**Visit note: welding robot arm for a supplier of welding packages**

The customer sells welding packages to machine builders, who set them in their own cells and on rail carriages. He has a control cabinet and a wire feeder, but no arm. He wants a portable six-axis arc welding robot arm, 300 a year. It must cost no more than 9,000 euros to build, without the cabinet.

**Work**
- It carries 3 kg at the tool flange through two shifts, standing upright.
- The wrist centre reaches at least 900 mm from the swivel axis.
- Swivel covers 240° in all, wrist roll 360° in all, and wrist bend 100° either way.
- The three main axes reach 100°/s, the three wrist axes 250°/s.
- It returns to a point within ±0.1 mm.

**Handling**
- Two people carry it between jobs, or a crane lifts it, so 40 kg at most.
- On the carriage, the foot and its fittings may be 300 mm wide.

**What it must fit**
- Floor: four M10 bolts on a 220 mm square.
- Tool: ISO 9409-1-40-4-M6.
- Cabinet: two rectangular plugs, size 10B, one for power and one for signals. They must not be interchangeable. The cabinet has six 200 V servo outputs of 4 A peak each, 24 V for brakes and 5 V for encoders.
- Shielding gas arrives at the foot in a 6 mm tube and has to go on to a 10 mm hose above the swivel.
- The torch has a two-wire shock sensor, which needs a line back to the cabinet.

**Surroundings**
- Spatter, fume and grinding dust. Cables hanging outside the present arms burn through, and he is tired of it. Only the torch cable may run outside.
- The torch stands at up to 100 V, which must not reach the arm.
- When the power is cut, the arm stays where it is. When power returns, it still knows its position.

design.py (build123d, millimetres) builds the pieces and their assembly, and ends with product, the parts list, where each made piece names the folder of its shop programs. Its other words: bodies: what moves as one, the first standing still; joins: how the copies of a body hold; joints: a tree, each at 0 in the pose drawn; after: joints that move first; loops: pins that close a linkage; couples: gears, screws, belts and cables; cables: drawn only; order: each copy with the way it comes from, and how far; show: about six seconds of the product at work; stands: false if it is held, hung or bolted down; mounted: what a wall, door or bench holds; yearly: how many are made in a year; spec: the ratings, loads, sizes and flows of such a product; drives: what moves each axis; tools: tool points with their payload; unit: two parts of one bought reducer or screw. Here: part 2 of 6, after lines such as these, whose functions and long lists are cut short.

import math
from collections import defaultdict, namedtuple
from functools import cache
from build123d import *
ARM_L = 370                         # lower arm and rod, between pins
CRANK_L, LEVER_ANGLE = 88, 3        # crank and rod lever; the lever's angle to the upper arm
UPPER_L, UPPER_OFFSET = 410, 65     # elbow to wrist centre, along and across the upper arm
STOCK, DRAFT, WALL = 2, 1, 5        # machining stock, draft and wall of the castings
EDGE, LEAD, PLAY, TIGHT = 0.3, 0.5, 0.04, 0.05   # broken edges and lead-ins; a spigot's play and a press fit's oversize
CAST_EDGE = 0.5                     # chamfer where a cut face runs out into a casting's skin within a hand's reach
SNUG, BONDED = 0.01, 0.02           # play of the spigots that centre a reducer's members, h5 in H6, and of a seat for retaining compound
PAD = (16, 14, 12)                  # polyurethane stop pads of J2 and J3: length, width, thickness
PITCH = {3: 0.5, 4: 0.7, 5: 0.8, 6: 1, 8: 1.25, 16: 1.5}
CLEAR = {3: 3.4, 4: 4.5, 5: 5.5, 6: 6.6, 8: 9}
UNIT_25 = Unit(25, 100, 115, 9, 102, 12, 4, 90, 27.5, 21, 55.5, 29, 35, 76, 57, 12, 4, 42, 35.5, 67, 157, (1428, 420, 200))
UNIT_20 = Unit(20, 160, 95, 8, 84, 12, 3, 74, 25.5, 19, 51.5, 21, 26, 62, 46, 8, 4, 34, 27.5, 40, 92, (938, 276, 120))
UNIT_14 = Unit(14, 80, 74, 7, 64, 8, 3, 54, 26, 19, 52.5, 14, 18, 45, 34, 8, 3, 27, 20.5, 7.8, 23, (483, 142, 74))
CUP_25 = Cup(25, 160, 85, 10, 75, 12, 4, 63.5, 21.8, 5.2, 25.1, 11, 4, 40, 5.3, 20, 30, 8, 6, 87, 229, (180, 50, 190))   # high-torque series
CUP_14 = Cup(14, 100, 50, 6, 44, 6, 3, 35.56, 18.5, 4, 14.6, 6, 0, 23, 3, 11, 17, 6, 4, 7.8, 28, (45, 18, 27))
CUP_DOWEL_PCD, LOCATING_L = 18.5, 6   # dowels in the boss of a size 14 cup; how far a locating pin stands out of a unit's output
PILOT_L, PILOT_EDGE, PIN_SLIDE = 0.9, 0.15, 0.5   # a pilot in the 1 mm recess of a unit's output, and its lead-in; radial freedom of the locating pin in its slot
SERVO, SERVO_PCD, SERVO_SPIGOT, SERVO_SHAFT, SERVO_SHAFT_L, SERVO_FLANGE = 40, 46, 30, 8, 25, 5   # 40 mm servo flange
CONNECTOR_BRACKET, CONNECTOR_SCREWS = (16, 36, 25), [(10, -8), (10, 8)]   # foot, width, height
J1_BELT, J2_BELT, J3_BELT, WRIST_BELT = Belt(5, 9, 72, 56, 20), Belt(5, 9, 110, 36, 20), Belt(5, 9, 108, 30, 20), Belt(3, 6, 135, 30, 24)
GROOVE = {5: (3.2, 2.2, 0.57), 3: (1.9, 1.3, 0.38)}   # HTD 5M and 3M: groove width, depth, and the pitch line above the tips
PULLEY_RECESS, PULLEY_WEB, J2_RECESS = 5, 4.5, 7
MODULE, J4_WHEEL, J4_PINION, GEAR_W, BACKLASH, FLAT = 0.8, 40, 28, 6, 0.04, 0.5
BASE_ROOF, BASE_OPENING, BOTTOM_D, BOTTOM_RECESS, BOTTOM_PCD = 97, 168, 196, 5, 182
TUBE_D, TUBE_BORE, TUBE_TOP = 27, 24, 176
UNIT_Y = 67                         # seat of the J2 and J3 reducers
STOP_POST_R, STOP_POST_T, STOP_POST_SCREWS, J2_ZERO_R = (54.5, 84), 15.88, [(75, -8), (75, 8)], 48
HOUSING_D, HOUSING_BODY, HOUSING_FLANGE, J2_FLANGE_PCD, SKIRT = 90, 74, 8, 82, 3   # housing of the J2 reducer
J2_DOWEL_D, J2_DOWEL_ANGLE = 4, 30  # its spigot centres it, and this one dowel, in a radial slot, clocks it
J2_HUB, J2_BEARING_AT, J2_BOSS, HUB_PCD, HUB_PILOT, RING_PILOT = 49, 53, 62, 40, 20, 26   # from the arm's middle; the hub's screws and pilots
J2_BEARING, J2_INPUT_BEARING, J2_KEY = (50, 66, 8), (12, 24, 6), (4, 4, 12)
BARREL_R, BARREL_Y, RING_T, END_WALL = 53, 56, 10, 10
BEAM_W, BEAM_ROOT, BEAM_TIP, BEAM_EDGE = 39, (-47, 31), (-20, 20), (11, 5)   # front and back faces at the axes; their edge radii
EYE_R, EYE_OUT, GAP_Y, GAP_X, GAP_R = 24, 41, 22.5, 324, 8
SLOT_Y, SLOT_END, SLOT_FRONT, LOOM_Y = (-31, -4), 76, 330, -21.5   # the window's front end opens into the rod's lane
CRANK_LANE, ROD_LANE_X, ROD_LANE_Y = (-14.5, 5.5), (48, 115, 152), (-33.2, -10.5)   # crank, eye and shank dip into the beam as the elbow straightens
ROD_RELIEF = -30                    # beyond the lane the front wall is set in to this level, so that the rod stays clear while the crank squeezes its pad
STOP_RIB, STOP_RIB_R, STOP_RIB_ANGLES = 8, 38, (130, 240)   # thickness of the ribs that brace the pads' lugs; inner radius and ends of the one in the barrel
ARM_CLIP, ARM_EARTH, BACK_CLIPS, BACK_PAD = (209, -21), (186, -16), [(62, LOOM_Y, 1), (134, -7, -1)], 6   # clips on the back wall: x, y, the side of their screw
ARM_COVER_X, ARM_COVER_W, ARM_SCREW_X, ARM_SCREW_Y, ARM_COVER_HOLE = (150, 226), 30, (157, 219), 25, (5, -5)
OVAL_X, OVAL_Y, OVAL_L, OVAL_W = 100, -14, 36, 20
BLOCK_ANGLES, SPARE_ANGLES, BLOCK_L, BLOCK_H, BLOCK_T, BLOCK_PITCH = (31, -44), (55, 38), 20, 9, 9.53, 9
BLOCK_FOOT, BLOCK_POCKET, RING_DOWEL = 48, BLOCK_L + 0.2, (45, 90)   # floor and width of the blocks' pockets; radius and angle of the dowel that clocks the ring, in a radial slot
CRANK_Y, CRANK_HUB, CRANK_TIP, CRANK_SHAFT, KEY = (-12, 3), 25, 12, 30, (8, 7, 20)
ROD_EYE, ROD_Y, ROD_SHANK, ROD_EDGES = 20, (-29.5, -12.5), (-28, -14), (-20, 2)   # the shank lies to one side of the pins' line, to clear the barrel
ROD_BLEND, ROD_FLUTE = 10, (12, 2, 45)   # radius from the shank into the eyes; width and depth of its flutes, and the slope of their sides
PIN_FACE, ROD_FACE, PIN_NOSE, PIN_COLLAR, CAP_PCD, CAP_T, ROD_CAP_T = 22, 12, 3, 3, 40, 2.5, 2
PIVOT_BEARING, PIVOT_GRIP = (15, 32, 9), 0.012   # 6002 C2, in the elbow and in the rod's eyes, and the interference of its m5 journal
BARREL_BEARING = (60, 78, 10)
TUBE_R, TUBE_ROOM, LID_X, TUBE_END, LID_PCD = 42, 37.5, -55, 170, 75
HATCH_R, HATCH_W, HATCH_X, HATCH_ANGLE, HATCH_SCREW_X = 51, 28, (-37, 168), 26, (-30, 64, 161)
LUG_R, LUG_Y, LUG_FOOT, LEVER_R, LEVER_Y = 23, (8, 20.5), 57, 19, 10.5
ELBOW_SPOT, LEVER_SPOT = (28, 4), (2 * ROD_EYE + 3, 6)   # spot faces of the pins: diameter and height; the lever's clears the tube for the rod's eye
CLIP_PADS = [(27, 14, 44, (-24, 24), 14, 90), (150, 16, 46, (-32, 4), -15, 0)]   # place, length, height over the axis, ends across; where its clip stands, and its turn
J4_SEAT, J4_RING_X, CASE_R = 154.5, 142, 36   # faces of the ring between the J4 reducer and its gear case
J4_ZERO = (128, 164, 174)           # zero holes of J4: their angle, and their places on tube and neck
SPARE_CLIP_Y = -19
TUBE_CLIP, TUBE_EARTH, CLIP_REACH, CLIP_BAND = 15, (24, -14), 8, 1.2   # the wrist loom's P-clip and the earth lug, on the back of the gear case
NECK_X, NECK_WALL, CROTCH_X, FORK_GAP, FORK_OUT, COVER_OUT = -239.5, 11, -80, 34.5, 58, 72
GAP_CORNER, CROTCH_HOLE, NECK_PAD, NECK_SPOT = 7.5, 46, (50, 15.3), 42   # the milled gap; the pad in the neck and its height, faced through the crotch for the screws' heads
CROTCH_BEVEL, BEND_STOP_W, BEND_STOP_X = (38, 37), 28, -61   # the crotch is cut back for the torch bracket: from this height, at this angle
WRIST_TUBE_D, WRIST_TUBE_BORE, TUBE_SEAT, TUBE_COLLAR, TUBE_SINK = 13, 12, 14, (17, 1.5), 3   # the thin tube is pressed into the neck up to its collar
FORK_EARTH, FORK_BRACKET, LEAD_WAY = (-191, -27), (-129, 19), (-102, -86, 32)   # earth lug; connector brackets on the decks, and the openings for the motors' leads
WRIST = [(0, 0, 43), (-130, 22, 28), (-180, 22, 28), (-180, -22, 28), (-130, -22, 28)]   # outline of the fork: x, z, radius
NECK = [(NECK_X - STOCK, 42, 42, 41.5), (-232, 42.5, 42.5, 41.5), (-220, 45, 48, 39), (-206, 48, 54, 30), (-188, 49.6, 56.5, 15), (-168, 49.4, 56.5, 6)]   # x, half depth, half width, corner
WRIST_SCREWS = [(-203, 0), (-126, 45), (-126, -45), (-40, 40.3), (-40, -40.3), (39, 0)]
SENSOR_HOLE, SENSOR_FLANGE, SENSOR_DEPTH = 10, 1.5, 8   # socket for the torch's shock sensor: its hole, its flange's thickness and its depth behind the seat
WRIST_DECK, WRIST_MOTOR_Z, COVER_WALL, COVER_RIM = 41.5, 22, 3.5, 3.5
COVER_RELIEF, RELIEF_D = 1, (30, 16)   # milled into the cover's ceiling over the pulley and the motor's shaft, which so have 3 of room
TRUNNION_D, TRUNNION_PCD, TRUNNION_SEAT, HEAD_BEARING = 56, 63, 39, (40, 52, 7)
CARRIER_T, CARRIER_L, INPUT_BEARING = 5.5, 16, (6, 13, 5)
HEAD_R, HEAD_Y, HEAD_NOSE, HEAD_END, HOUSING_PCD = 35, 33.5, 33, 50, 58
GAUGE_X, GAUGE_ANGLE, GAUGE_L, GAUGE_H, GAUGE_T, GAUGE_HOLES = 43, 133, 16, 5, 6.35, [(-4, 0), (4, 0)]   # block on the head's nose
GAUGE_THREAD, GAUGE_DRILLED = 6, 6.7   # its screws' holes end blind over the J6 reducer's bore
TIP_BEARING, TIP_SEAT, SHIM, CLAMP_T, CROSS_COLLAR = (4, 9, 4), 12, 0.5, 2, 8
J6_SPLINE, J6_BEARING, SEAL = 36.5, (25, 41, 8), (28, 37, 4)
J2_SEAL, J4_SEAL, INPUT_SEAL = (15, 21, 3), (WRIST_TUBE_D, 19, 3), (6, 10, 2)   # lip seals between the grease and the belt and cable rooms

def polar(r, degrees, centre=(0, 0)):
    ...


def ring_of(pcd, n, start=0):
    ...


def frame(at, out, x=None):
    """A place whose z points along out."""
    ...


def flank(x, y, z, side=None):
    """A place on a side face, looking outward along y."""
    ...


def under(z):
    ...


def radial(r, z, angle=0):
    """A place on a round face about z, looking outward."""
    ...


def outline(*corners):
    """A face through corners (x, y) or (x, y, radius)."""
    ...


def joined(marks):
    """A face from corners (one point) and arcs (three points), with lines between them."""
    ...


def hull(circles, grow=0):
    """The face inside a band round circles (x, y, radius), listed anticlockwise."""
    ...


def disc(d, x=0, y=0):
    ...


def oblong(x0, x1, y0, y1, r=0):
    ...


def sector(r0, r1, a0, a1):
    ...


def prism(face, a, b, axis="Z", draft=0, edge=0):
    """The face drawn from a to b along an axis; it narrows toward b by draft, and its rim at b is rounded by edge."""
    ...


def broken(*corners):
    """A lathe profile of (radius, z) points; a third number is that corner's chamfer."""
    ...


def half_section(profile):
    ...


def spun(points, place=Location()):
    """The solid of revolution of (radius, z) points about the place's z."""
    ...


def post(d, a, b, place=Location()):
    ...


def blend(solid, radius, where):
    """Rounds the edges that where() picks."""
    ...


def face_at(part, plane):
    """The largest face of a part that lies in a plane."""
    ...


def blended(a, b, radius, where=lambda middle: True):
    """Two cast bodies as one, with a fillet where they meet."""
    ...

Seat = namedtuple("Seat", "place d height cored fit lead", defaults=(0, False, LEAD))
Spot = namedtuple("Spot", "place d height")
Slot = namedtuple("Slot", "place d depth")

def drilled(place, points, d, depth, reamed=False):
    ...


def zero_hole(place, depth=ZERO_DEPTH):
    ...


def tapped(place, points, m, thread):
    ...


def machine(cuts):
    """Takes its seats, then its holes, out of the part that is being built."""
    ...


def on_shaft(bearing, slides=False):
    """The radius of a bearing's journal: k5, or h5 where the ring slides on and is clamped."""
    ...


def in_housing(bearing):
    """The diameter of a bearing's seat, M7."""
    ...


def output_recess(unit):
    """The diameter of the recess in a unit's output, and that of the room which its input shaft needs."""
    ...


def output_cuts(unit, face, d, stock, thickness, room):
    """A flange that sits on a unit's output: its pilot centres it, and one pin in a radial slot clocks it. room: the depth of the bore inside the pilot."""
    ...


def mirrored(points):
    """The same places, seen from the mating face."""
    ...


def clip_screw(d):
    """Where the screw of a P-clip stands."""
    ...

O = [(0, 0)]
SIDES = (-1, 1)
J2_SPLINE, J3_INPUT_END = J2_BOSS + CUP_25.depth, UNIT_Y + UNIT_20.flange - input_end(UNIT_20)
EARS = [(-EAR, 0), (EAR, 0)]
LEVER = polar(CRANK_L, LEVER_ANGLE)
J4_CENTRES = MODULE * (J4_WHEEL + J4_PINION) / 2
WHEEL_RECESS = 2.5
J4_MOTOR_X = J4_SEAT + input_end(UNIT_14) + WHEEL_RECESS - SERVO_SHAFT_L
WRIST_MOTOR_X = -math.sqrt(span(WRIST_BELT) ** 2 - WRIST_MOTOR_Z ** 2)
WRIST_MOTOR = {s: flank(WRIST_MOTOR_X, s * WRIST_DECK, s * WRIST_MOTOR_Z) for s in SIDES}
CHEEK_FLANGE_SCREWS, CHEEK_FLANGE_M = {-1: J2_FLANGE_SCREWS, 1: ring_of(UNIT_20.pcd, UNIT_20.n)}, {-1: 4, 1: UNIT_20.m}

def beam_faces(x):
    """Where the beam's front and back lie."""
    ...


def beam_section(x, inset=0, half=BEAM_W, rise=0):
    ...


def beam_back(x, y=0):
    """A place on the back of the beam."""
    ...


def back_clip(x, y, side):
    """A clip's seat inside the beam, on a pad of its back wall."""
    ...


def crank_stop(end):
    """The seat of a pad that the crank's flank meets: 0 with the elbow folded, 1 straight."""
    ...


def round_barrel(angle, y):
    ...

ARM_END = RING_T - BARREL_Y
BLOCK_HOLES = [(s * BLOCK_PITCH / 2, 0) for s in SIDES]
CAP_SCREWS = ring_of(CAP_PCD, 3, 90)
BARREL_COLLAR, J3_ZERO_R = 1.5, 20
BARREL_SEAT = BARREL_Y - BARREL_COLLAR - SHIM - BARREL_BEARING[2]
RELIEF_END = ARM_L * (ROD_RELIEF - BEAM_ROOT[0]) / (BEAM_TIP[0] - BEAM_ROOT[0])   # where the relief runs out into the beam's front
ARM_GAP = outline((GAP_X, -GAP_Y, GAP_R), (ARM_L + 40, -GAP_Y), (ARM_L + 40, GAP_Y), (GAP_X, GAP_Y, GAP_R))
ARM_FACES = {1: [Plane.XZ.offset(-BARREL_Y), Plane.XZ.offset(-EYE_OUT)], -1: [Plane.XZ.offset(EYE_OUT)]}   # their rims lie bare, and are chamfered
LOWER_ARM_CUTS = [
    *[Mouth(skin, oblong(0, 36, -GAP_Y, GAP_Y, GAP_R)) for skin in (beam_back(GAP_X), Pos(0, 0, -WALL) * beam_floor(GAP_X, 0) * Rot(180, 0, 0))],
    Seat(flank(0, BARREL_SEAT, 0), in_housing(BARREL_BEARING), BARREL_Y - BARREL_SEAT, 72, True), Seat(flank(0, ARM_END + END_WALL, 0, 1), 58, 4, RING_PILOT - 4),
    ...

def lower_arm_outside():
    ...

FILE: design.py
@cache
def lower_arm_room():
    rises = [(20, 0), (ROD_LANE_X[1], 0), (ROD_LANE_X[2], ROD_RELIEF - beam_faces(ROD_LANE_X[2])[0]), (RELIEF_END, 0), (285, 0)]
    with BuildPart() as p:
        add(spun([(0, -70), (RING_PILOT / 2 - STOCK, -70), (RING_PILOT / 2 - STOCK, ARM_END + END_WALL + STOCK), (28, ARM_END + END_WALL + STOCK), (28, ARM_END + END_WALL - 1), (BARREL_R - 5.5, ARM_END + END_WALL - 1, 4), (BARREL_R - 5.5, BARREL_SEAT - 4, 4), (36, BARREL_SEAT - 4), (36, 80), (0, 80)], flank(0, 0, 0, 1)))
        add(Solid.make_loft([*[beam_section(x, WALL, BEAM_W - 1, rise) for x, rise in rises], beam_section(GAP_X - 6, WALL, 21), beam_section(GAP_X + 6, WALL, 21)], ruled=True))
        add([prism(oblong(GAP_X + STOCK, ARM_L + 40, STOCK - GAP_Y, GAP_Y - STOCK, 6), -35, 35), prism(disc(26, ARM_L), -60, 60, "Y")])
        add([prism(sector(30, 70, SLOT_END, SLOT_FRONT), *SLOT_Y, "Y"), post(SLOT_Y[1] - SLOT_Y[0] - 0.2, -20, 7, round_barrel(SLOT_END, sum(SLOT_Y) / 2))])
        add([prism(sector(32, CRANK_L, -172, -20), *CRANK_LANE, "Y"), prism(oblong(*ROD_LANE_X[:2], ROD_LANE_Y[0], CRANK_LANE[1] + 0.5, 6), -60, -28)])
        add(prism(oblong(ROD_LANE_X[0] + 20, ROD_LANE_X[2], ROD_LANE_Y[0] + 1, ROD_LANE_Y[1], 6), -60, -20))
        add(prism(oblong(ROD_LANE_Y[0] + 1, ROD_LANE_Y[1], -60, ROD_RELIEF, 3), ROD_LANE_X[1], RELIEF_END + 3, "X"))
        add([crank_stop(0) * prism(oblong(-9, 9, -PAD[1] / 2 - 0.5, 18), 0, -14), crank_stop(1) * prism(oblong(-10, 10, -BEAM_W, PAD[1] / 2), 0, -14)], mode=Mode.SUBTRACT)   # lugs behind the pads
        add([prism(sector(STOP_RIB_R, BARREL_R, *STOP_RIB_ANGLES), CRANK_LANE[1], CRANK_LANE[1] + STOP_RIB, "Y"),
             crank_stop(1) * prism(oblong(-STOP_RIB / 2, STOP_RIB / 2, -BEAM_W, sum(CRANK_Y) / 2), -7, -BARREL_R)], mode=Mode.SUBTRACT)   # their ribs: round the barrel, and up to the beam's back
        add([back_clip(*clip) * prism(oblong(-7, 21, -7, 7, 3), 0, -BACK_PAD - 2) for clip in BACK_CLIPS], mode=Mode.SUBTRACT)
        add(beam_back(sum(ARM_COVER_X) / 2) * prism(oblong(-26, 26, -22, 22, 8), -10, 10))
        add(beam_back(OVAL_X, OVAL_Y) * prism(hull([(s * (OVAL_L - OVAL_W) / 2, 0, OVAL_W / 2 - 2) for s in SIDES]), -10, 10))
    return p.part.solid()


@cache
def make_lower_arm():
    with BuildPart() as p:
        add(lower_arm_outside())
        add(lower_arm_room(), mode=Mode.SUBTRACT)
        split(bisect_by=Plane.XZ.offset(-ARM_END), keep=Keep.BOTTOM)
        split(bisect_by=Plane.XZ.offset(-BARREL_Y), keep=Keep.TOP)
        add(prism(ARM_GAP, -30, 30), mode=Mode.SUBTRACT)
        machine(LOWER_ARM_CUTS)
        chamfer([e for s in SIDES for plane in ARM_FACES[s] for e in face_at(p.part, plane).outer_wire().edges()], CAST_EDGE)
    return p.part


# ---------------------------------------------------------------- rod
ROD_MID = sum(ROD_SHANK) / 2
ROD_SEAT = -ROD_FACE - PIN_COLLAR
ROD_CUTS = [c for x in (0, ARM_L) for c in (Seat(flank(x, ROD_SEAT, 0), in_housing(PIVOT_BEARING), ROD_SEAT - ROD_Y[0], 0, True), Seat(flank(x, ROD_Y[1] + 0.5, 0), 28, 3))]


def rod_shank():
    """The shank's outline, which sweeps up into each eye."""
    low, high = ROD_EDGES
    x = math.sqrt((ROD_EYE - 1 + ROD_BLEND) ** 2 - (high + ROD_BLEND) ** 2)
    turn = math.degrees(math.atan2(x, high + ROD_BLEND))
    sweep = [polar(ROD_BLEND, 270 - f * turn, (x, high + ROD_BLEND)) for f in (0, 0.5, 1)]
    return joined([((0, low),), ((ARM_L, low),), tuple((ARM_L - u, v) for u, v in sweep[::-1]), tuple(sweep)])


@cache
def rod_outside():
    width, depth, slope = ROD_FLUTE
    with BuildPart() as p:
        for face in ROD_SHANK:
            out, half = math.copysign(1, face - ROD_MID), prism(rod_shank(), ROD_MID, face, "Y", 2)
            half = blend(half, 1.5, lambda e: abs((e @ 0.5).Y - face) < 1e-3 and ROD_EYE - 5 < (e @ 0.5).X < ARM_L - ROD_EYE + 5)
            add(half.cut(prism(hull([(x, sum(ROD_EDGES) / 2, width / 2 + 1) for x in (ROD_EYE - 6, ARM_L - ROD_EYE + 6)]), face + out, face - depth * out, "Y", slope)))
        add([prism(disc(2 * ROD_EYE + 0.6, x), ROD_MID, end + math.copysign(STOCK, end - ROD_MID), "Y", 1.5) for x in (0, ARM_L) for end in ROD_Y])
    return p.part.solid()


@cache
def make_rod():
    with BuildPart() as p:
        add(rod_outside())
        split(bisect_by=Plane.XZ.offset(-ROD_Y[0]), keep=Keep.BOTTOM)
        split(bisect_by=Plane.XZ.offset(-ROD_Y[1]), keep=Keep.TOP)
        machine(ROD_CUTS)
    return p.part


# ---------------------------------------------------------------- upper arm
def along_tube(x, out=1):
    return frame((x, 0, UPPER_OFFSET), (out, 0, 0))


def round_hatch(angle, x, lift=0):
    y, z = polar(1, 180 + angle)
    return frame((x, (HATCH_R + lift) * y, UPPER_OFFSET + (HATCH_R + lift) * z), (0, y, z), (1, 0, 0))


def pin_seat(place):
    """Where a pivot pin sits: its spigot's bore and its screw's thread."""
    return [Seat(place * Pos(0, 0, -PIN_NOSE - 0.5), 12, PIN_NOSE + 0.5, 0, True), *tapped(place, O, 6, 17)]


HATCH_SCREWS = [(s * HATCH_ANGLE, x) for x in HATCH_SCREW_X for s in SIDES]
UPPER_PINS = [flank(0, -PIN_FACE, 0), flank(0, PIN_FACE, 0), flank(LEVER[0], -ROD_FACE, LEVER[1])]
CLIP_SEATS = [Pos(x, 0, UPPER_OFFSET + height) for x, _, height, *_ in CLIP_PADS]
CLIPS = [seat * Pos(0, y) * Rot(0, 0, turn) for seat, (*_, y, turn) in zip(CLIP_SEATS, CLIP_PADS)]
J4_SCREWS, CASE_SCREWS = [p for p in ring_of(UNIT_14.pcd, UNIT_14.n) if abs(p[1]) > 1], ring_of(UNIT_14.pcd, 2)   # two of the reducer's screws pass the ring and hold the gear case
UPPER_ARM_CUTS = [
    Seat(along_tube(J4_SEAT), UNIT_14.od + 1, TUBE_END - J4_SEAT + 1, UNIT_14.body - 4), Seat(along_tube(J4_RING_X - STOCK - 1), UNIT_14.body, J4_SEAT - J4_RING_X + STOCK + 1, UNIT_14.body - 4, True),
    *[c for pin, spot in zip(UPPER_PINS, (ELBOW_SPOT, ELBOW_SPOT, LEVER_SPOT)) for c in (Seat(pin, *spot), *pin_seat(pin))],
    *tapped(along_tube(J4_SEAT), J4_SCREWS, 3, 14), *drilled(along_tube(J4_SEAT), CASE_SCREWS, CLEAR[3], J4_SEAT - J4_RING_X + 1), *tapped(along_tube(LID_X, -1), ring_of(LID_PCD, 4), 3, 7),
    *zero_hole(along_tube(0) * radial(TUBE_R, J4_ZERO[1], J4_ZERO[0]), 5), *zero_hole(flank(0, LUG_Y[1], J3_ZERO_R)),
    *[b for clip in (*CLIPS, CLIP_SEATS[0] * Pos(0, SPARE_CLIP_Y)) for b in tapped(clip, O, 4, 6)], *[b for a, x in HATCH_SCREWS for b in tapped(round_hatch(a, x), O, 3, 7)]]
LUG = [(0, 0, LUG_R), (LUG_FOOT, 42, 12), (-8, 42, 12)]


@cache
def upper_arm_outside():
    hatch = prism(oblong(HATCH_X[0] - 1, HATCH_X[1] + 1, UPPER_OFFSET - HATCH_W - 1, UPPER_OFFSET + HATCH_W + 1, 5), -20, -HATCH_R - 3, "Y", 2) & post(2 * HATCH_R, LID_X, TUBE_END + 10, along_tube(0))
    long_tube = post(2 * TUBE_R, LID_X - STOCK, TUBE_END + 30, along_tube(0) * Rot(0, 0, 20))
    body = blended(long_tube, hatch.solid(), 7)
    for s in SIDES:
        body = blended(body, prism(hull(LUG, 0.3), s * LUG_Y[0], s * LUG_Y[1], "Y", 1.5, 1.5), 3)
    near, far = (prism(hull([(*LEVER, LEVER_R), (LEVER[0], 42, 9)]), 0, s * LEVER_Y, "Y", 1.5) for s in SIDES)
    body = blended(body, near.fuse(far).solid(), 2)
    for (x, length, height, ends, *_), radius in zip(CLIP_PADS, (3, 1.5)):
        near, far = (prism(oblong(x - length / 2, x + length / 2, UPPER_OFFSET + 24, UPPER_OFFSET + height + STOCK), 0, end, "Y", 1.5) for end in ends)
        body = blended(body, near.fuse(far).solid(), radius)
    with BuildPart() as p:
        add(body)
        split(bisect_by=Plane.YZ.offset(TUBE_END + STOCK), keep=Keep.BOTTOM)
        add([post(26, -4, STOCK - 0.5, pin) for pin in UPPER_PINS])
    return p.part.solid()


@cache
def upper_arm_room():
    with BuildPart() as p:
        add(post(2 * TUBE_ROOM, LID_X - 20, J4_RING_X - STOCK, along_tube(0)))
        add([post(UNIT_14.body - 4, 0, J4_SEAT + 5, along_tube(0)), post(UNIT_14.od - 3, J4_SEAT + STOCK, TUBE_END + 20, along_tube(0))])
        add(prism(oblong(HATCH_SCREW_X[0] - 2, J4_RING_X - 3, UPPER_OFFSET - 21.5, UPPER_OFFSET + 21.5, 3), -10, -HATCH_R - 10, "Y"))
        add(prism(oblong(-18, 18, -7.5, 7.5, 6), 15, UPPER_OFFSET - 20))   # cable way from the elbow
        add([post(9, LID_X - 25, LID_X + 14, along_tube(0) * Pos(*b)) for b in ring_of(LID_PCD + 1, 4)], mode=Mode.SUBTRACT)
        add([post(9, -5.5, 20, round_hatch(a, x)) for a, x in HATCH_SCREWS[:4]], mode=Mode.SUBTRACT)
    return p.part.solid()


@cache
def make_upper_arm():
    with BuildPart() as p:
        add(upper_arm_outside())
        add(upper_arm_room(), mode=Mode.SUBTRACT)
        split(bisect_by=Plane.YZ.offset(LID_X), keep=Keep.TOP)
        split(bisect_by=Plane.YZ.offset(TUBE_END), keep=Keep.BOTTOM)
        add([seat * prism(oblong(-12, 12, -40, 40), 0, 5) for seat in CLIP_SEATS], mode=Mode.SUBTRACT)
        add(post(2 * CASE_R + 1, J4_RING_X - STOCK - 1, J4_RING_X, along_tube(0)), mode=Mode.SUBTRACT)
        machine(UPPER_ARM_CUTS)
    return p.part


# ---------------------------------------------------------------- wrist fork, cover and head
def along_fork(x):
    return frame((x, 0, 0), (1, 0, 0))


NECK_FACE = frame((NECK_X, 0, 0), (-1, 0, 0))
NECK_RECESS = J4_SEAT + UNIT_14.out_z - UPPER_L - NECK_X
NECK_SEAT = NECK_FACE * Pos(0, 0, -NECK_RECESS)
NECK_FLOOR = along_fork(NECK_X + NECK_PAD[1])
FORK_SLOT = outline((CROTCH_X, -FORK_GAP, GAP_CORNER), (56, -FORK_GAP), (56, FORK_GAP), (CROTCH_X, FORK_GAP, GAP_CORNER))
FORK_BRACKETS = {s: flank(FORK_BRACKET[0], s * (WRIST_DECK - 1.5), -s * FORK_BRACKET[1]) for s in SIDES}
CROTCH = frame((CROTCH_X, 0, 0), (1, 0, 0))
CROTCH_SCREWS = [(s * 20, s * 28) for s in SIDES]
FORK_EARTH_SEAT = flank(FORK_EARTH[0], WRIST_DECK - 1.5, FORK_EARTH[1])
SENSOR_SEAT, SENSOR_SCREWS = Pos(-126, 18, 50), [(0, -10), (0, 10)]   # behind the reach of the torch bracket's tab
FORK_CUTS = [
    *output_cuts(UNIT_14, NECK_SEAT, UNIT_14.body + 2, NECK_RECESS, NECK_PAD[1] - NECK_RECESS + STOCK, TUBE_SINK), Spot(NECK_FLOOR, NECK_SPOT, STOCK + 1),
    Seat(NECK_FACE * Pos(0, 0, -NECK_PAD[1] - 1), TUBE_SEAT, NECK_PAD[1] + 1 - NECK_RECESS - TUBE_SINK, 0, True, EDGE),
    zero_hole(along_fork(J4_ZERO[2] - UPPER_L) * radial(TUBE_R, 0, J4_ZERO[0]))[0]._replace(point=118), *zero_hole(flank(TRUNNION_PCD / 2, WRIST_DECK, 0), WRIST_DECK - FORK_GAP + 1), *tapped(FORK_EARTH_SEAT, O, 4, 10),
    *[c for s in SIDES for c in (
        Seat(flank(0, s * WRIST_DECK, 0), 70, 4, TRUNNION_D - 4), Seat(flank(0, s * (FORK_GAP - 1), 0), TRUNNION_D, WRIST_DECK - FORK_GAP + 1, TRUNNION_D - 4, True),
        *[Seat(WRIST_MOTOR[s] * Pos(*e), 14, 4) for e in EARS], *tapped(WRIST_MOTOR[s], EARS, 4, 12), *tapped(flank(0, s * WRIST_DECK, 0), ring_of(TRUNNION_PCD, 6, 30), 3, 8), *tapped(FORK_BRACKETS[s], CONNECTOR_SCREWS, 3, 9.5),
        *[b for x, z in WRIST_SCREWS for b in tapped(flank(x, s * FORK_OUT, z), O, 3, 7)])],
    *tapped(CROTCH, CROTCH_SCREWS, 3, 7), Seat(SENSOR_SEAT, 28, 4), *drilled(SENSOR_SEAT, O, SENSOR_HOLE, 7), *tapped(SENSOR_SEAT, SENSOR_SCREWS, 3, 6)]


def neck_section(x, z, y, r):
    edge = z - y * math.tan(math.radians(DRAFT))
    return (Plane.YZ.offset(x).location * outline((-y, -edge, r), (0, -z), (y, -edge, r), (y, edge, r), (0, z), (-y, edge, r))).outer_wire()


def crotch_bevels(inset=0):
    """What is cut off the crotch's two edges, between the cheeks."""
    foot = polar(inset, 270 - CROTCH_BEVEL[1], (CROTCH_X, CROTCH_BEVEL[0]))
    a, b = (polar(length, 180 - CROTCH_BEVEL[1], foot) for length in (-10, 34))
    return [prism(outline(*[(x, s * z) for x, z in (a, (a[0], b[1]), b)]), 1 - FORK_GAP, FORK_GAP - 1, "Y") for s in SIDES]


@cache
def fork_outside():
    neck = Solid.make_loft([neck_section(*section) for section in NECK])
    right, left = (prism(hull(WRIST, FORK_OUT * math.tan(math.radians(DRAFT))), 0, s * (FORK_OUT + STOCK), "Y", DRAFT) for s in SIDES)
    with BuildPart() as p:
        add(blended(right.fuse(left).solid(), neck, 2))
        add([prism(oblong(CROTCH_X + STOCK, 80, STOCK - FORK_GAP, FORK_GAP - STOCK, 6), -60, 60), *crotch_bevels()], mode=Mode.SUBTRACT)
    return p.part.solid()


@cache
def fork_room():
    with BuildPart() as p:
        add((prism(hull(WRIST, -5), -31.5, 31.5, "Y") & prism(oblong(-230, CROTCH_X - 6, -40, 40), -60, 60)).cut(*crotch_bevels(WALL)))
        floor, (pad, height) = NECK_X + NECK_WALL, NECK_PAD
        add(spun([(0, NECK_X + height + STOCK), (pad / 2 - 1, NECK_X + height + STOCK), (pad / 2 + 1, floor), (35, floor, 3), (38, -215), (30, -196), (0, -196)], along_fork(0)) & prism(oblong(-240, 0, -31, 31), -60, 60))
        add([post(CROTCH_HOLE, -15, 15, CROTCH), prism(oblong(WRIST_MOTOR_X - 22.5, WRIST_MOTOR_X + 22.5, -44, 44, 3), -50, 50, "Y"), prism(disc(TRUNNION_D - 4), -50, 50, "Y")])
        add(prism(oblong(-198, WRIST_MOTOR_X, -12, 12, 5), -50, 50, "Y"))   # way for the harness to the decks
        for s in SIDES:
            pocket = prism(hull(WRIST, -4.5), s * (WRIST_DECK - 1.5), s * (FORK_OUT + 20), "Y")
            pads = [post(12, -8, STOCK - 0.5, WRIST_MOTOR[s] * Pos(*e)) for e in EARS] + [post(69, -5, STOCK - 0.5, flank(0, s * WRIST_DECK, 0))]
            add(pocket.cut(*pads, *[post(7.4, -30, 30, flank(x, s * FORK_OUT, z)) for x, z in WRIST_SCREWS]))
            add(prism(disc(TRUNNION_D - 4), s * 40, s * 50, "Y"))
            add(prism(Pos(0, -s * FORK_BRACKET[1]) * oblong(*LEAD_WAY[:2], -LEAD_WAY[2] / 2, LEAD_WAY[2] / 2, 4), s * 28, s * 45, "Y"))
    return p.part.solid()


@cache
def make_fork():
    with BuildPart() as p:
        add(fork_outside())
        add(fork_room(), mode=Mode.SUBTRACT)
        split(bisect_by=Plane.YZ.offset(NECK_X), keep=Keep.TOP)
        split(bisect_by=Plane.XZ.offset(FORK_OUT), keep=Keep.BOTTOM)
        split(bisect_by=Plane.XZ.offset(-FORK_OUT), keep=Keep.TOP)
        add(prism(FORK_SLOT, -60, 60), mode=Mode.SUBTRACT)
        machine(FORK_CUTS)
    return p.part


COVER_H = COVER_OUT - FORK_OUT
WRIST_COVER_CUTS = [*[Seat(Pos(x, y, COVER_RIM - 0.5), 7, COVER_H) for x, y in WRIST_SCREWS], *drilled(Pos(0, 0, COVER_RIM), WRIST_SCREWS, CLEAR[3], COVER_RIM + 1),
                    *[Seat(Pos(*p) * under(COVER_H - COVER_WALL + COVER_RELIEF), d, COVER_RELIEF + 1.5) for p, d in zip(((0, 0), (WRIST_MOTOR_X, -WRIST_MOTOR_Z)), RELIEF_D)]]


@cache
def wrist_cover_outside():
    with BuildPart() as p:
        add(prism(hull(WRIST, -0.5), -STOCK, COVER_RIM, draft=2, edge=1.5))
        add(prism(hull(WRIST, -3), COVER_RIM - 1, COVER_H, draft=6, edge=8))
    return p.part.solid()


@cache
def wrist_cover_room():
    with BuildPart() as p:
        add(prism(hull(WRIST, -6.5), -STOCK - 1, COVER_H - COVER_WALL, draft=4, edge=5))
        add([prism(disc(13, x, y), COVER_H, -STOCK - 2, draft=3) for x, y in WRIST_SCREWS], mode=Mode.SUBTRACT)
    return p.part.solid()


@cache
def make_wrist_cover():
    with BuildPart() as p:
        add(wrist_cover_outside())
        add(wrist_cover_room(), mode=Mode.SUBTRACT)
        split(bisect_by=Plane.XY, keep=Keep.TOP)
        machine(WRIST_COVER_CUTS)
    return p.part


def along_head(x):
    return frame((x, 0, 0), (1, 0, 0))


J5_BOSS = TRUNNION_SEAT - CUP_14.depth
HEAD_SEAT = HEAD_Y - LEAD - HEAD_BEARING[2]
CARRIER_SEAT = J6_SPLINE - CARRIER_T
CUP_SCREWS, BOSS_SCREWS, BOSS_DOWELS = ring_of(CUP_14.pcd, 6, 30), ring_of(CUP_14.boss_pcd, CUP_14.boss_n), ring_of(CUP_DOWEL_PCD, 2, 90)
GAUGE = along_head(GAUGE_X) * Rot(0, 0, GAUGE_ANGLE)
HEAD_CUTS = [
    *[Seat(flank(0, s * HEAD_SEAT, 0), in_housing(HEAD_BEARING), HEAD_Y - HEAD_SEAT, 0, True) for s in SIDES], *[Seat(flank(0, s * (HEAD_SEAT - 1), 0), 47, 1) for s in SIDES],
    Seat(flank(0, J5_BOSS, 0), 38, 5), Seat(flank(0, TIP_SEAT + TIP_BEARING[2], 0), CUP_14.bore, J5_BOSS - TIP_SEAT - TIP_BEARING[2], 0, True),
    Seat(flank(0, TIP_SEAT, 0), in_housing(TIP_BEARING), TIP_BEARING[2], 0, True, 0), *drilled(flank(0, TIP_SEAT, 0), O, 7.5, 3), Seat(flank(0, -2, 0), 23, HEAD_SEAT - 3),
    Seat(along_head(CARRIER_SEAT), CUP_14.od, HEAD_END - CARRIER_SEAT, 0, True), Seat(along_head(-12), 22.4, CARRIER_SEAT + 12),
    *tapped(flank(0, J5_BOSS, 0), BOSS_SCREWS, CUP_14.boss_m, 8.5), *drilled(flank(0, J5_BOSS, 0), BOSS_DOWELS, 3, 5.5, True), *zero_hole(flank(TRUNNION_PCD / 2, HEAD_Y, 0), 5),
    *tapped(along_head(CARRIER_SEAT), CUP_SCREWS, 3, 5.5), *tapped(along_head(HEAD_END), ring_of(HOUSING_PCD, 6, 30), 3, 8),
    *[b._replace(depth=GAUGE_DRILLED, point=118) for b in tapped(GAUGE * radial(HEAD_NOSE, GAUGE_T / 2), GAUGE_HOLES, 3, GAUGE_THREAD)]]


@cache
def head_casting():
    """Its faces toward the machine carry stock with draft."""
    lean = HEAD_R * math.tan(math.radians(DRAFT))
    with BuildPart() as p:
        add(blended(prism(disc(2 * HEAD_R), -HEAD_Y - 5, HEAD_Y + 5, "Y").rotate(Axis.Y, 180), post(2 * HEAD_NOSE, 0, HEAD_END + 5, along_head(0)), 3))
        add(prism(outline(*[(s * (HEAD_Y + STOCK + k * lean), z) for s, k, z in ((1, -1, -40), (1, 0, 0), (1, -1, 40), (-1, -1, 40), (-1, 0, 0), (-1, -1, -40))]), -40, 60, "X"), mode=Mode.INTERSECT)
        add(prism(outline((-40, -40), (HEAD_END + STOCK - lean, -40), (HEAD_END + STOCK, 0), (HEAD_END + STOCK - lean, 40), (-40, 40)), -50, 50, "Y"), mode=Mode.INTERSECT)
    return p.part.solid()


@cache
def make_head():
    with BuildPart() as p:
        add(head_casting())
        add(prism(oblong(-40, HEAD_END, -HEAD_Y, HEAD_Y), -40, 40), mode=Mode.INTERSECT)
        machine(HEAD_CUTS)
    return p.part


# ================================================================ turned pieces
def pulley_radius(belt, teeth):
    return teeth * belt.pitch / math.tau - GROOVE[belt.pitch][2]


def pulley_grooves(belt, teeth):
    """The round-bottomed grooves of an HTD pulley; the first lies on x."""
    width, depth, _ = GROOVE[belt.pitch]
    root = pulley_radius(belt, teeth) - depth + width / 2
    return [Rot(0, 0, 360 * k / teeth) * hull([(root, 0, width / 2), (root + depth, 0, width / 2)]) for k in range(teeth)]


def involute(teeth, module, backlash):
    """Radii up one flank of a 20 degree tooth, each with its angle from the tooth's middle."""
    pitch = teeth * module / 2
    base = pitch * math.cos(math.radians(20))
    roll = lambda r: math.tan(math.acos(base / r)) - math.acos(base / r)
    half = lambda r: math.degrees((math.pi * module / 2 - backlash) / (2 * pitch) + roll(pitch) - roll(r))
    start = max(base, pitch - module)
    return [(pitch - 1.25 * module, half(start)), *[(r, half(r)) for r in (start, pitch, pitch + module)]]


def spur_outline(teeth):
    root, *side = involute(teeth, MODULE, BACKLASH)
    marks = []
    for k in range(teeth):
        at = lambda mark, s: polar(mark[0], 360 * k / teeth + s * mark[1])
        marks += [(at(root, -1),), tuple(at(m, -1) for m in side), tuple(at(m, 1) for m in side[::-1]), (at(root, 1),)]
    return joined(marks)

def set_screw_hole(r, z, bore, m=3, angle=0):
    return tapped(radial(r, z, angle), O, m, r - bore / 2 + 2.5 * PITCH[m])


def shaft_flat(r, a, b):
    """What a flat for a set screw takes off a shaft."""
    return prism(oblong(r - FLAT, r + 1, -r, r), a, b)


# ---------------------------------------------------------------- J1 and the shoulder
CABLE_TUBE = broken((TUBE_BORE / 2, -3, 1), (16.5, -3, EDGE), (16.5, 0, EDGE), ((TUBE_D + TIGHT) / 2, 0), ((TUBE_D + TIGHT) / 2, 8.5), (TUBE_D / 2 - 0.1, 9.5),
                    (TUBE_D / 2 - 0.1, TUBE_TOP - BASE_ROOF, EDGE), (TUBE_BORE / 2, TUBE_TOP - BASE_ROOF, LEAD))


@cache
def make_cable_tube():
    with BuildPart() as p:
        revolve(half_section(CABLE_TUBE))
    return p.part


PULLEY_W = PULLEY_RECESS + PULLEY_WEB


Pulley = namedtuple("Pulley", "unit belt recess")
SWIVEL_PULLEY, LARGE_PULLEY, SMALL_PULLEY = Pulley(UNIT_25, J1_BELT, PULLEY_RECESS), Pulley(UNIT_25, J2_BELT, J2_RECESS), Pulley(UNIT_20, J3_BELT, PULLEY_RECESS)


def reducer_pulley_profile(pulley):
    unit, belt, recess = pulley
    tip, seat = pulley_radius(belt, belt.big), (unit.in_d + PLAY) / 2
    return broken((seat, 0, LEAD), (tip, 0, EDGE), (tip, PULLEY_W, EDGE), (unit.bore / 2, PULLEY_W, EDGE), (unit.bore / 2, recess), (seat, recess))


def reducer_pulley_cuts(pulley):
    return drilled(Pos(0, 0, PULLEY_W), ring_of(pulley.unit.in_pcd, 6), 3.2, PULLEY_W - pulley.recess + 0.3)


def reducer_pulley(pulley):
    with BuildPart() as p:
        revolve(half_section(reducer_pulley_profile(pulley)))
        extrude(pulley_grooves(pulley.belt, pulley.belt.big), PULLEY_W, mode=Mode.SUBTRACT)
        machine(reducer_pulley_cuts(pulley))
    return p.part


@cache
def make_swivel_pulley():
    return reducer_pulley(SWIVEL_PULLEY)


@cache
def make_large_pulley():
    return reducer_pulley(LARGE_PULLEY)


@cache
def make_small_pulley():
    return reducer_pulley(SMALL_PULLEY)


RING_RECESS, HUB_SCREWS, HUB_SPIGOT = BARREL_Y - J2_HUB, ring_of(HUB_PCD, CUP_25.boss_n), (HUB_PILOT - PLAY) / 2
STOP_RING = broken((HOUSING_BODY / 2 + 1, 0, LEAD), (BARREL_R, 0, LEAD), (BARREL_R, RING_T, LEAD), ((RING_PILOT - PLAY) / 2, RING_T), ((RING_PILOT - PLAY) / 2, RING_T + 3, LEAD), (HUB_PILOT / 2, RING_T + 3, EDGE),
                   (HUB_PILOT / 2, RING_RECESS, LEAD), (HOUSING_BODY / 2 + 1, RING_RECESS))
STOP_RING_CUTS = [*drilled(Pos(0, 0, RING_T), HUB_SCREWS, CLEAR[6], RING_T - RING_RECESS + 1), Slot(Rot(0, 0, -RING_DOWEL[1]) * Pos(RING_DOWEL[0], 0, RING_T), 4 + 3 * SNUG, 5.5), *zero_hole(Pos(-J2_ZERO_R, 0, RING_T), RING_T + 1),
                  *[b for a in BLOCK_ANGLES for b in tapped(radial(BLOCK_FOOT, RING_T / 2, -a), BLOCK_HOLES, 4, 7)], *tapped(radial(BARREL_R, RING_T / 2, -SPARE_ANGLES[0]), BLOCK_HOLES, 4, 8.5)]
BLOCK_POCKETS = [Rot(0, 0, -a) * oblong(BLOCK_FOOT, BARREL_R + 1.5, -BLOCK_POCKET / 2, BLOCK_POCKET / 2) for a in BLOCK_ANGLES]   # their walls take the blow, not the screws


@cache
def make_stop_ring():
    with BuildPart() as p:
        revolve(half_section(STOP_RING))
        extrude(BLOCK_POCKETS, RING_T, mode=Mode.SUBTRACT)
        machine(STOP_RING_CUTS)
    return p.part


J2_COVER, J2_HUB_END = J2_SPLINE + CUP_25.w, J2_SPLINE - CUP_25.hub
J2_SPLINE_SCREWS, J2_BOSS_SCREWS = ring_of(CUP_25.pcd, CUP_25.n, 180 / CUP_25.n), ring_of(CUP_25.boss_pcd, CUP_25.boss_n, 180 / CUP_25.boss_n)
J2_LIP = J2_BEARING_AT + J2_BEARING[2]
SHOULDER_HOUSING = broken((in_housing(J2_BEARING) / 2, J2_BEARING_AT, LEAD), ((HOUSING_BODY - PLAY) / 2, J2_BEARING_AT, LEAD), ((HOUSING_BODY - PLAY) / 2, UNIT_Y), (HOUSING_D / 2, UNIT_Y, EDGE), (HOUSING_D / 2, J2_SPLINE + SKIRT, EDGE),
                          (CUP_25.od / 2, J2_SPLINE + SKIRT, LEAD), (CUP_25.od / 2, J2_SPLINE), (33.5, J2_SPLINE, EDGE), (33.5, J2_LIP + 2), (31, J2_LIP + 2), (31, J2_LIP), (in_housing(J2_BEARING) / 2, J2_LIP))
SHOULDER_HOUSING_CUTS = [*[Seat(Pos(*p, UNIT_Y + HOUSING_FLANGE), 10, J2_SPLINE + SKIRT - UNIT_Y - HOUSING_FLANGE) for p in CHEEK_FLANGE_SCREWS[-1]],
                         *drilled(Pos(0, 0, UNIT_Y + HOUSING_FLANGE), CHEEK_FLANGE_SCREWS[-1], CLEAR[4], HOUSING_FLANGE + 1), *tapped(Pos(0, 0, J2_SPLINE), J2_SPLINE_SCREWS, 4, 9),
                         Slot(Rot(0, 0, J2_DOWEL_ANGLE) * Pos(J2_FLANGE_PCD / 2, 0) * under(UNIT_Y), J2_DOWEL_D + 3 * SNUG, LOCATING_L)]


@cache
def make_shoulder_housing():
    with BuildPart() as p:
        revolve(half_section(SHOULDER_HOUSING))
        machine(SHOULDER_HOUSING_CUTS)
    return p.part


SHOULDER_HUB = broken((0, J2_HUB - 3), (HUB_SPIGOT, J2_HUB - 3, LEAD), (HUB_SPIGOT, J2_HUB), (27.5, J2_HUB, EDGE), (27.5, J2_BEARING_AT, EDGE), (on_shaft(J2_BEARING), J2_BEARING_AT), (on_shaft(J2_BEARING), J2_BOSS, LEAD),
                      ((CUP_25.bore - SNUG) / 2, J2_BOSS), ((CUP_25.bore - SNUG) / 2, J2_BOSS + 2, LEAD), (0, J2_BOSS + 2))
SHOULDER_HUB_CUTS = [*tapped(under(J2_HUB), HUB_SCREWS, 6, 8.5), *tapped(Pos(0, 0, J2_BOSS), J2_BOSS_SCREWS, 6, 9.2)]


@cache
def make_shoulder_hub():
    with BuildPart() as p:
        revolve(half_section(SHOULDER_HUB))
        machine(SHOULDER_HUB_CUTS)
    return p.part


J2_CLAMP, J2_CLAMP_T, WASHER_T = J2_BOSS + CUP_25.boss_t, 3, 1.6
J2_TIP = J2_HUB_END - WASHER_T - SHIM - INPUT_BEARING[2]
SHOULDER_CLAMP = broken((0, J2_CLAMP - 2.5), ((CUP_25.bore - PLAY) / 2, J2_CLAMP - 2.5, LEAD), ((CUP_25.bore - PLAY) / 2, J2_CLAMP), (CUP_25.boss_d / 2, J2_CLAMP, EDGE), (CUP_25.boss_d / 2, J2_CLAMP + J2_CLAMP_T, EDGE),
                        (9.25, J2_CLAMP + J2_CLAMP_T), (9.25, J2_TIP + INPUT_BEARING[2], EDGE), (INPUT_BEARING[1] / 2, J2_TIP + INPUT_BEARING[2], LEAD), (INPUT_BEARING[1] / 2, J2_TIP),
                        (5.5, J2_TIP), (5.5, J2_TIP - 1), (0, J2_TIP - 1))
SHOULDER_CLAMP_CUTS = drilled(Pos(0, 0, J2_CLAMP + J2_CLAMP_T), J2_BOSS_SCREWS, CLEAR[6], J2_CLAMP_T + 1)


@cache
def make_shoulder_clamp():
    with BuildPart() as p:
        revolve(half_section(SHOULDER_CLAMP))
        machine(SHOULDER_CLAMP_CUTS)
    return p.part


J2_COLLAR, J2_COVER_T = J2_COVER + J2_INPUT_BEARING[2], 3
J2_NOSE = J2_COLLAR + 0.5 + J2_SEAL[2]
SHOULDER_COVER = broken((CUP_25.od / 2, J2_COVER - SKIRT, LEAD), (HOUSING_D / 2, J2_COVER - SKIRT, EDGE), (HOUSING_D / 2, J2_COVER + J2_COVER_T, EDGE), (31, J2_COVER + J2_COVER_T), (31, J2_COLLAR + 1, LEAD),
                        (15, J2_COLLAR + 1), (15, J2_NOSE, LEAD), (J2_SEAL[1] / 2, J2_NOSE, EDGE), (J2_SEAL[1] / 2, J2_COLLAR),
                        (in_housing(J2_INPUT_BEARING) / 2, J2_COLLAR), (in_housing(J2_INPUT_BEARING) / 2, J2_COVER, LEAD), (CUP_25.od / 2, J2_COVER))
SHOULDER_COVER_CUTS = drilled(Pos(0, 0, J2_COVER + J2_COVER_T), J2_SPLINE_SCREWS, CLEAR[4], J2_COVER_T + 0.5)


@cache
def make_shoulder_cover():
    with BuildPart() as p:
        revolve(half_section(SHOULDER_COVER))
        machine(SHOULDER_COVER_CUTS)
    return p.part


J2_PULLEY, J2_KEY_MID, J2_KEY_FLOOR = J3_INPUT_END - PULLEY_RECESS, (J2_HUB_END + J2_COVER - SHIM) / 2, CUP_25.shaft / 2 - 2.5
J2_FLANGE, J2_INPUT_END = J2_NOSE + 0.7, J2_PULLEY + J2_RECESS
SHOULDER_SHAFT = broken((0, J2_TIP), (on_shaft(INPUT_BEARING), J2_TIP, EDGE), (on_shaft(INPUT_BEARING), J2_HUB_END), (CUP_25.shaft / 2, J2_HUB_END, EDGE), (CUP_25.shaft / 2, J2_COVER), (on_shaft(J2_INPUT_BEARING), J2_COVER, EDGE),
                        (on_shaft(J2_INPUT_BEARING), J2_COLLAR), (J2_SEAL[0] / 2, J2_COLLAR, EDGE), (J2_SEAL[0] / 2, J2_FLANGE), (UNIT_25.in_d / 2, J2_FLANGE, EDGE), (UNIT_25.in_d / 2, J2_INPUT_END, LEAD), (0, J2_INPUT_END))
SHOULDER_SHAFT_CUTS = tapped(Pos(0, 0, J2_INPUT_END), ring_of(UNIT_25.in_pcd, 6), 3, J2_INPUT_END - J2_FLANGE + 1)
KEY_GRIP = 0.03   # DIN 6885, P9
J2_KEYWAY = [(0, J2_KEY_MID + s * (J2_KEY[2] - J2_KEY[0]) / 2, (J2_KEY[0] - KEY_GRIP) / 2) for s in SIDES]


@cache
def make_shoulder_shaft():
    with BuildPart() as p:
        revolve(half_section(SHOULDER_SHAFT))
        add(prism(hull(J2_KEYWAY), J2_KEY_FLOOR, CUP_25.shaft, "X"), mode=Mode.SUBTRACT)
        machine(SHOULDER_SHAFT_CUTS)
    return p.part


PILOT_R, INPUT_ROOM = (output_recess(UNIT_20)[0] - SNUG) / 2, output_recess(UNIT_20)[1] / 2   # in the J3 reducer's output, and round its input shaft
SHAFT_FLANGE, SHAFT_SHOULDER, SHAFT_END, KEY_DEPTH = 14.5, BARREL_Y - CRANK_Y[1], BARREL_Y - CRANK_Y[0] + 1.5, 4
KEY_MID, SHAFT_BODY, CRANK_SEAT = SHAFT_END - 2 - KEY[2] / 2, 36, CRANK_SHAFT - 0.02
SHAFT_BORE, SHAFT_WEB = 16, (2, 14)   # the web keeps dust out of the reducer's bore and the belt's room
CRANK_SHAFT_PROFILE = broken((INPUT_ROOM, -PILOT_L), (PILOT_R, -PILOT_L, PILOT_EDGE), (PILOT_R, 0), (32.5, 0, EDGE), (32.5, BARREL_COLLAR, EDGE), ((BARREL_BEARING[0] - BONDED) / 2, BARREL_COLLAR), ((BARREL_BEARING[0] - BONDED) / 2, SHAFT_FLANGE, 1.5),
                             (SHAFT_BODY / 2, SHAFT_FLANGE), (SHAFT_BODY / 2, SHAFT_SHOULDER, EDGE), (CRANK_SEAT / 2, SHAFT_SHOULDER), (CRANK_SEAT / 2, SHAFT_END, 1.5),
                             (SHAFT_BORE / 2, SHAFT_END, LEAD), (SHAFT_BORE / 2, SHAFT_WEB[1]), (0, SHAFT_WEB[1]), (0, SHAFT_WEB[0]), (INPUT_ROOM, SHAFT_WEB[0]))
CRANK_SHAFT_CUTS = drilled(Pos(0, 0, SHAFT_FLANGE), ring_of(UNIT_20.out_pcd, UNIT_20.out_n), CLEAR[4], SHAFT_FLANGE + 1)
KEYWAY = [(0, z, (KEY[0] - KEY_GRIP) / 2) for z in (KEY_MID - (KEY[2] - KEY[0]) / 2, SHAFT_END + 1)]


@cache
def make_crank_shaft():
    with BuildPart() as p:
        revolve(half_section(CRANK_SHAFT_PROFILE))
        add(prism(hull(KEYWAY), CRANK_SHAFT / 2 - KEY_DEPTH, CRANK_SHAFT, "X"), mode=Mode.SUBTRACT)
        machine(CRANK_SHAFT_CUTS)
    return p.part


# ---------------------------------------------------------------- elbow and rod ends
PIN_TOP = PIN_COLLAR + PIVOT_BEARING[2] - 0.2
PIN_JOURNAL = (PIVOT_BEARING[0] + PIVOT_GRIP) / 2
PIVOT_PIN = broken((CLEAR[6] / 2, -PIN_NOSE), ((12 - BONDED) / 2, -PIN_NOSE, LEAD), ((12 - BONDED) / 2, 0), (9.5, 0, EDGE), (9.5, PIN_COLLAR, EDGE),
                   (PIN_JOURNAL, PIN_COLLAR), (PIN_JOURNAL, PIN_TOP, LEAD), (CLEAR[6] / 2, PIN_TOP))


@cache
def make_pivot_pin():
    with BuildPart() as p:
        revolve(half_section(PIVOT_PIN))
    return p.part


ELBOW_SPIGOT, ROD_SPIGOT = EYE_OUT - PIN_FACE - PIN_COLLAR - PIVOT_BEARING[2] - SHIM, ROD_SEAT - ROD_Y[0] - PIVOT_BEARING[2]
ELBOW_CAP = broken((14, -ELBOW_SPIGOT), ((in_housing(PIVOT_BEARING) - PLAY) / 2, -ELBOW_SPIGOT, LEAD), ((in_housing(PIVOT_BEARING) - PLAY) / 2, 0), (EYE_R, 0, EDGE), (EYE_R, CAP_T, LEAD),
                   (16, CAP_T), (14.5, CAP_T + 1.5), (0, CAP_T + 1.5), (0, 1.2), (14, 1.2))
ELBOW_CAP_CUTS = drilled(Pos(0, 0, CAP_T), CAP_SCREWS, CLEAR[3], CAP_T + 1)
ROD_CAP = broken((14, -ROD_SPIGOT), ((in_housing(PIVOT_BEARING) + TIGHT) / 2, -ROD_SPIGOT, LEAD), ((in_housing(PIVOT_BEARING) + TIGHT) / 2, 0), (ROD_EYE, 0, EDGE), (ROD_EYE, ROD_CAP_T, 0.8), (0, ROD_CAP_T), (0, 0.2), (14, 0.2))


@cache
def make_elbow_cap():
    with BuildPart() as p:
        revolve(half_section(ELBOW_CAP))
        machine(ELBOW_CAP_CUTS)
    return p.part


@cache
def make_rod_cap():
    with BuildPart() as p:
        revolve(half_section(ROD_CAP))
    return p.part


# ---------------------------------------------------------------- J4
WHEEL_R, PINION_R, PINION_HUB, PINION_L = MODULE * (J4_WHEEL / 2 + 1), MODULE * (J4_PINION / 2 + 1), 8.5, 15
WHEEL_W = GEAR_W + WHEEL_RECESS
ROLL_WHEEL = broken(((UNIT_14.in_d + SNUG) / 2, 0, EDGE), (WHEEL_R, 0), (WHEEL_R, WHEEL_W), (UNIT_14.bore / 2, WHEEL_W, EDGE), (UNIT_14.bore / 2, WHEEL_RECESS), ((UNIT_14.in_d + SNUG) / 2, WHEEL_RECESS))
ROLL_WHEEL_CUTS = drilled(Pos(0, 0, WHEEL_W), ring_of(UNIT_14.in_pcd, 6), 3.2, WHEEL_W - WHEEL_RECESS + 0.5)
ROLL_PINION = broken((SERVO_SHAFT / 2, 0, LEAD), (PINION_HUB, 0, LEAD), (PINION_HUB, PINION_L - GEAR_W), (PINION_R, PINION_L - GEAR_W), (PINION_R, PINION_L), (SERVO_SHAFT / 2, PINION_L, EDGE))
ROLL_PINION_CUTS = [b for angle in (0, 90) for b in set_screw_hole(PINION_HUB, 4, SERVO_SHAFT, 3, angle)]


@cache
def make_roll_wheel():
    with BuildPart() as p:
        revolve(half_section(ROLL_WHEEL))
        extrude(spur_outline(J4_WHEEL), WHEEL_W, mode=Mode.INTERSECT)
        machine(ROLL_WHEEL_CUTS)
    return p.part


@cache
def make_roll_pinion():
    with BuildPart() as p:
        revolve(half_section(ROLL_PINION))
        extrude(spur_outline(J4_PINION), PINION_L, mode=Mode.INTERSECT)
        machine(ROLL_PINION_CUTS)
    return p.part


# The gear case reaches from the motor's face to the ring in the upper arm. Motor and reducer both sit in its pilots, so the gears need no setting.
# It is packed with grease; liquid gasket closes the 0.2 to the reducer's end.
CASE_L, CASE_SHOULDER, CASE_W, CASE_FLOOR = J4_RING_X - J4_MOTOR_X, J4_SEAT - UNIT_14.depth - 0.2 - J4_MOTOR_X, 41, 12
CASE_END = [polar(CASE_R, s * math.degrees(math.asin(CASE_W / 2 / CASE_R))) for s in (-1, 0, 1)]
CASE_OUTLINE = joined([tuple(CASE_END), *[((-J4_CENTRES - SERVO / 2 + x, y),) for x, y in ((3, CASE_W / 2), (0, CASE_W / 2 - 3), (0, 3 - CASE_W / 2), (3, -CASE_W / 2))]])
LOOM_BUSH_L, LOOM_BUSH_LIP, LOOM_BUSH_PLAY = 7.5, 3.5, 0.1   # the loom's bush; how much of it lies before the tube's end; its play on the tube
SEAL_FLOOR = LOOM_BUSH_L + J4_SEAL[2]
TUBE_CLIP_SEAT, TUBE_EARTH_SEAT = Pos(TUBE_CLIP, 0) * under(0), Pos(*TUBE_EARTH) * under(0) * Rot(0, 0, 180)
SERVO_SCREWS, CASE_MOTOR = ring_of(SERVO_PCD, 2, 45), Pos(-J4_CENTRES, 0) * under(0)
GEAR_CASE_CUTS = [
    Seat(Pos(0, 0, CASE_SHOULDER), UNIT_14.body, CASE_L - CASE_SHOULDER, 0, True), Seat(Pos(0, 0, CASE_FLOOR), 2 * WHEEL_R + 2, CASE_SHOULDER - CASE_FLOOR),
    Seat(under(SEAL_FLOOR), J4_SEAL[1], SEAL_FLOOR, 0, True), Seat(under(CASE_FLOOR + 0.5), J4_SEAL[1] - 3, CASE_FLOOR + 0.5 - SEAL_FLOOR),
    Seat(CASE_MOTOR * Pos(0, 0, -3), SERVO_SPIGOT, 3, 0, True), Seat(CASE_MOTOR * Pos(0, 0, -SERVO_SHAFT_L - 1), 2 * PINION_R + 2, SERVO_SHAFT_L - 2),
    *tapped(CASE_MOTOR, mirrored(SERVO_SCREWS), 4, 8), *tapped(Pos(0, 0, CASE_L), CASE_SCREWS, 3, 12), *tapped(TUBE_CLIP_SEAT, clip_screw(12), 4, 7), *tapped(TUBE_EARTH_SEAT, O, 4, 7)]
WRIST_TUBE_X = (J4_MOTOR_X + LOOM_BUSH_LIP + 0.5 - UPPER_L, NECK_X + NECK_PAD[1] + 9)
TUBE_L, TUBE_SHOULDER, TUBE_GRIP = (x - WRIST_TUBE_X[0] for x in (WRIST_TUBE_X[1], NECK_X + NECK_RECESS + TUBE_SINK, NECK_X + NECK_PAD[1]))
TUBE_LEAD = (0.2, 0.75)   # 15 degrees, for the seal
WRIST_TUBE = broken((WRIST_TUBE_BORE / 2, 0, 0.1), (WRIST_TUBE_D / 2 - TUBE_LEAD[0], 0), (WRIST_TUBE_D / 2, TUBE_LEAD[1]), (WRIST_TUBE_D / 2, TUBE_SHOULDER - TUBE_COLLAR[1]),
                    (TUBE_COLLAR[0] / 2, TUBE_SHOULDER - TUBE_COLLAR[1], EDGE), (TUBE_COLLAR[0] / 2, TUBE_SHOULDER, EDGE), ((TUBE_SEAT + TIGHT) / 2, TUBE_SHOULDER), ((TUBE_SEAT + TIGHT) / 2, TUBE_GRIP - 1),
                    (WRIST_TUBE_D / 2, TUBE_GRIP + 1), (WRIST_TUBE_D / 2, TUBE_L, 0.1), (WRIST_TUBE_BORE / 2, TUBE_L, 0.1))
# The bush guides the tube's end next to the seal, and its mouth keeps the loom off that end and off the case.
LOOM_BUSH = broken((8, 0), ((J4_SEAL[1] + 2 * TIGHT) / 2, 0, EDGE), ((J4_SEAL[1] + 2 * TIGHT) / 2, LOOM_BUSH_L, LEAD), ((WRIST_TUBE_D + LOOM_BUSH_PLAY) / 2, LOOM_BUSH_L, LEAD), ((WRIST_TUBE_D + LOOM_BUSH_PLAY) / 2, LOOM_BUSH_LIP),
                   (WRIST_TUBE_BORE / 2 - 0.05, LOOM_BUSH_LIP, 0.2), (WRIST_TUBE_BORE / 2 - 0.05, LOOM_BUSH_LIP - 1), (6.6, 1))


@cache
def make_gear_case():
    with BuildPart() as p:
        extrude(CASE_OUTLINE, CASE_SHOULDER)
        extrude(CASE_OUTLINE & disc(2 * CASE_R), CASE_L)
        machine(GEAR_CASE_CUTS)
    return p.part


@cache
def make_wrist_tube():
    with BuildPart() as p:
        revolve(half_section(WRIST_TUBE))
    return p.part


@cache
def make_loom_bush():
    with BuildPart() as p:
        revolve(half_section(LOOM_BUSH))
    return p.part


# ---------------------------------------------------------------- J5 and J6
TRUNNION_T = 3
TRUNNION_BORE, TRUNNION_SHOULDER = 38, HEAD_SEAT + HEAD_BEARING[2] + SHIM - WRIST_DECK
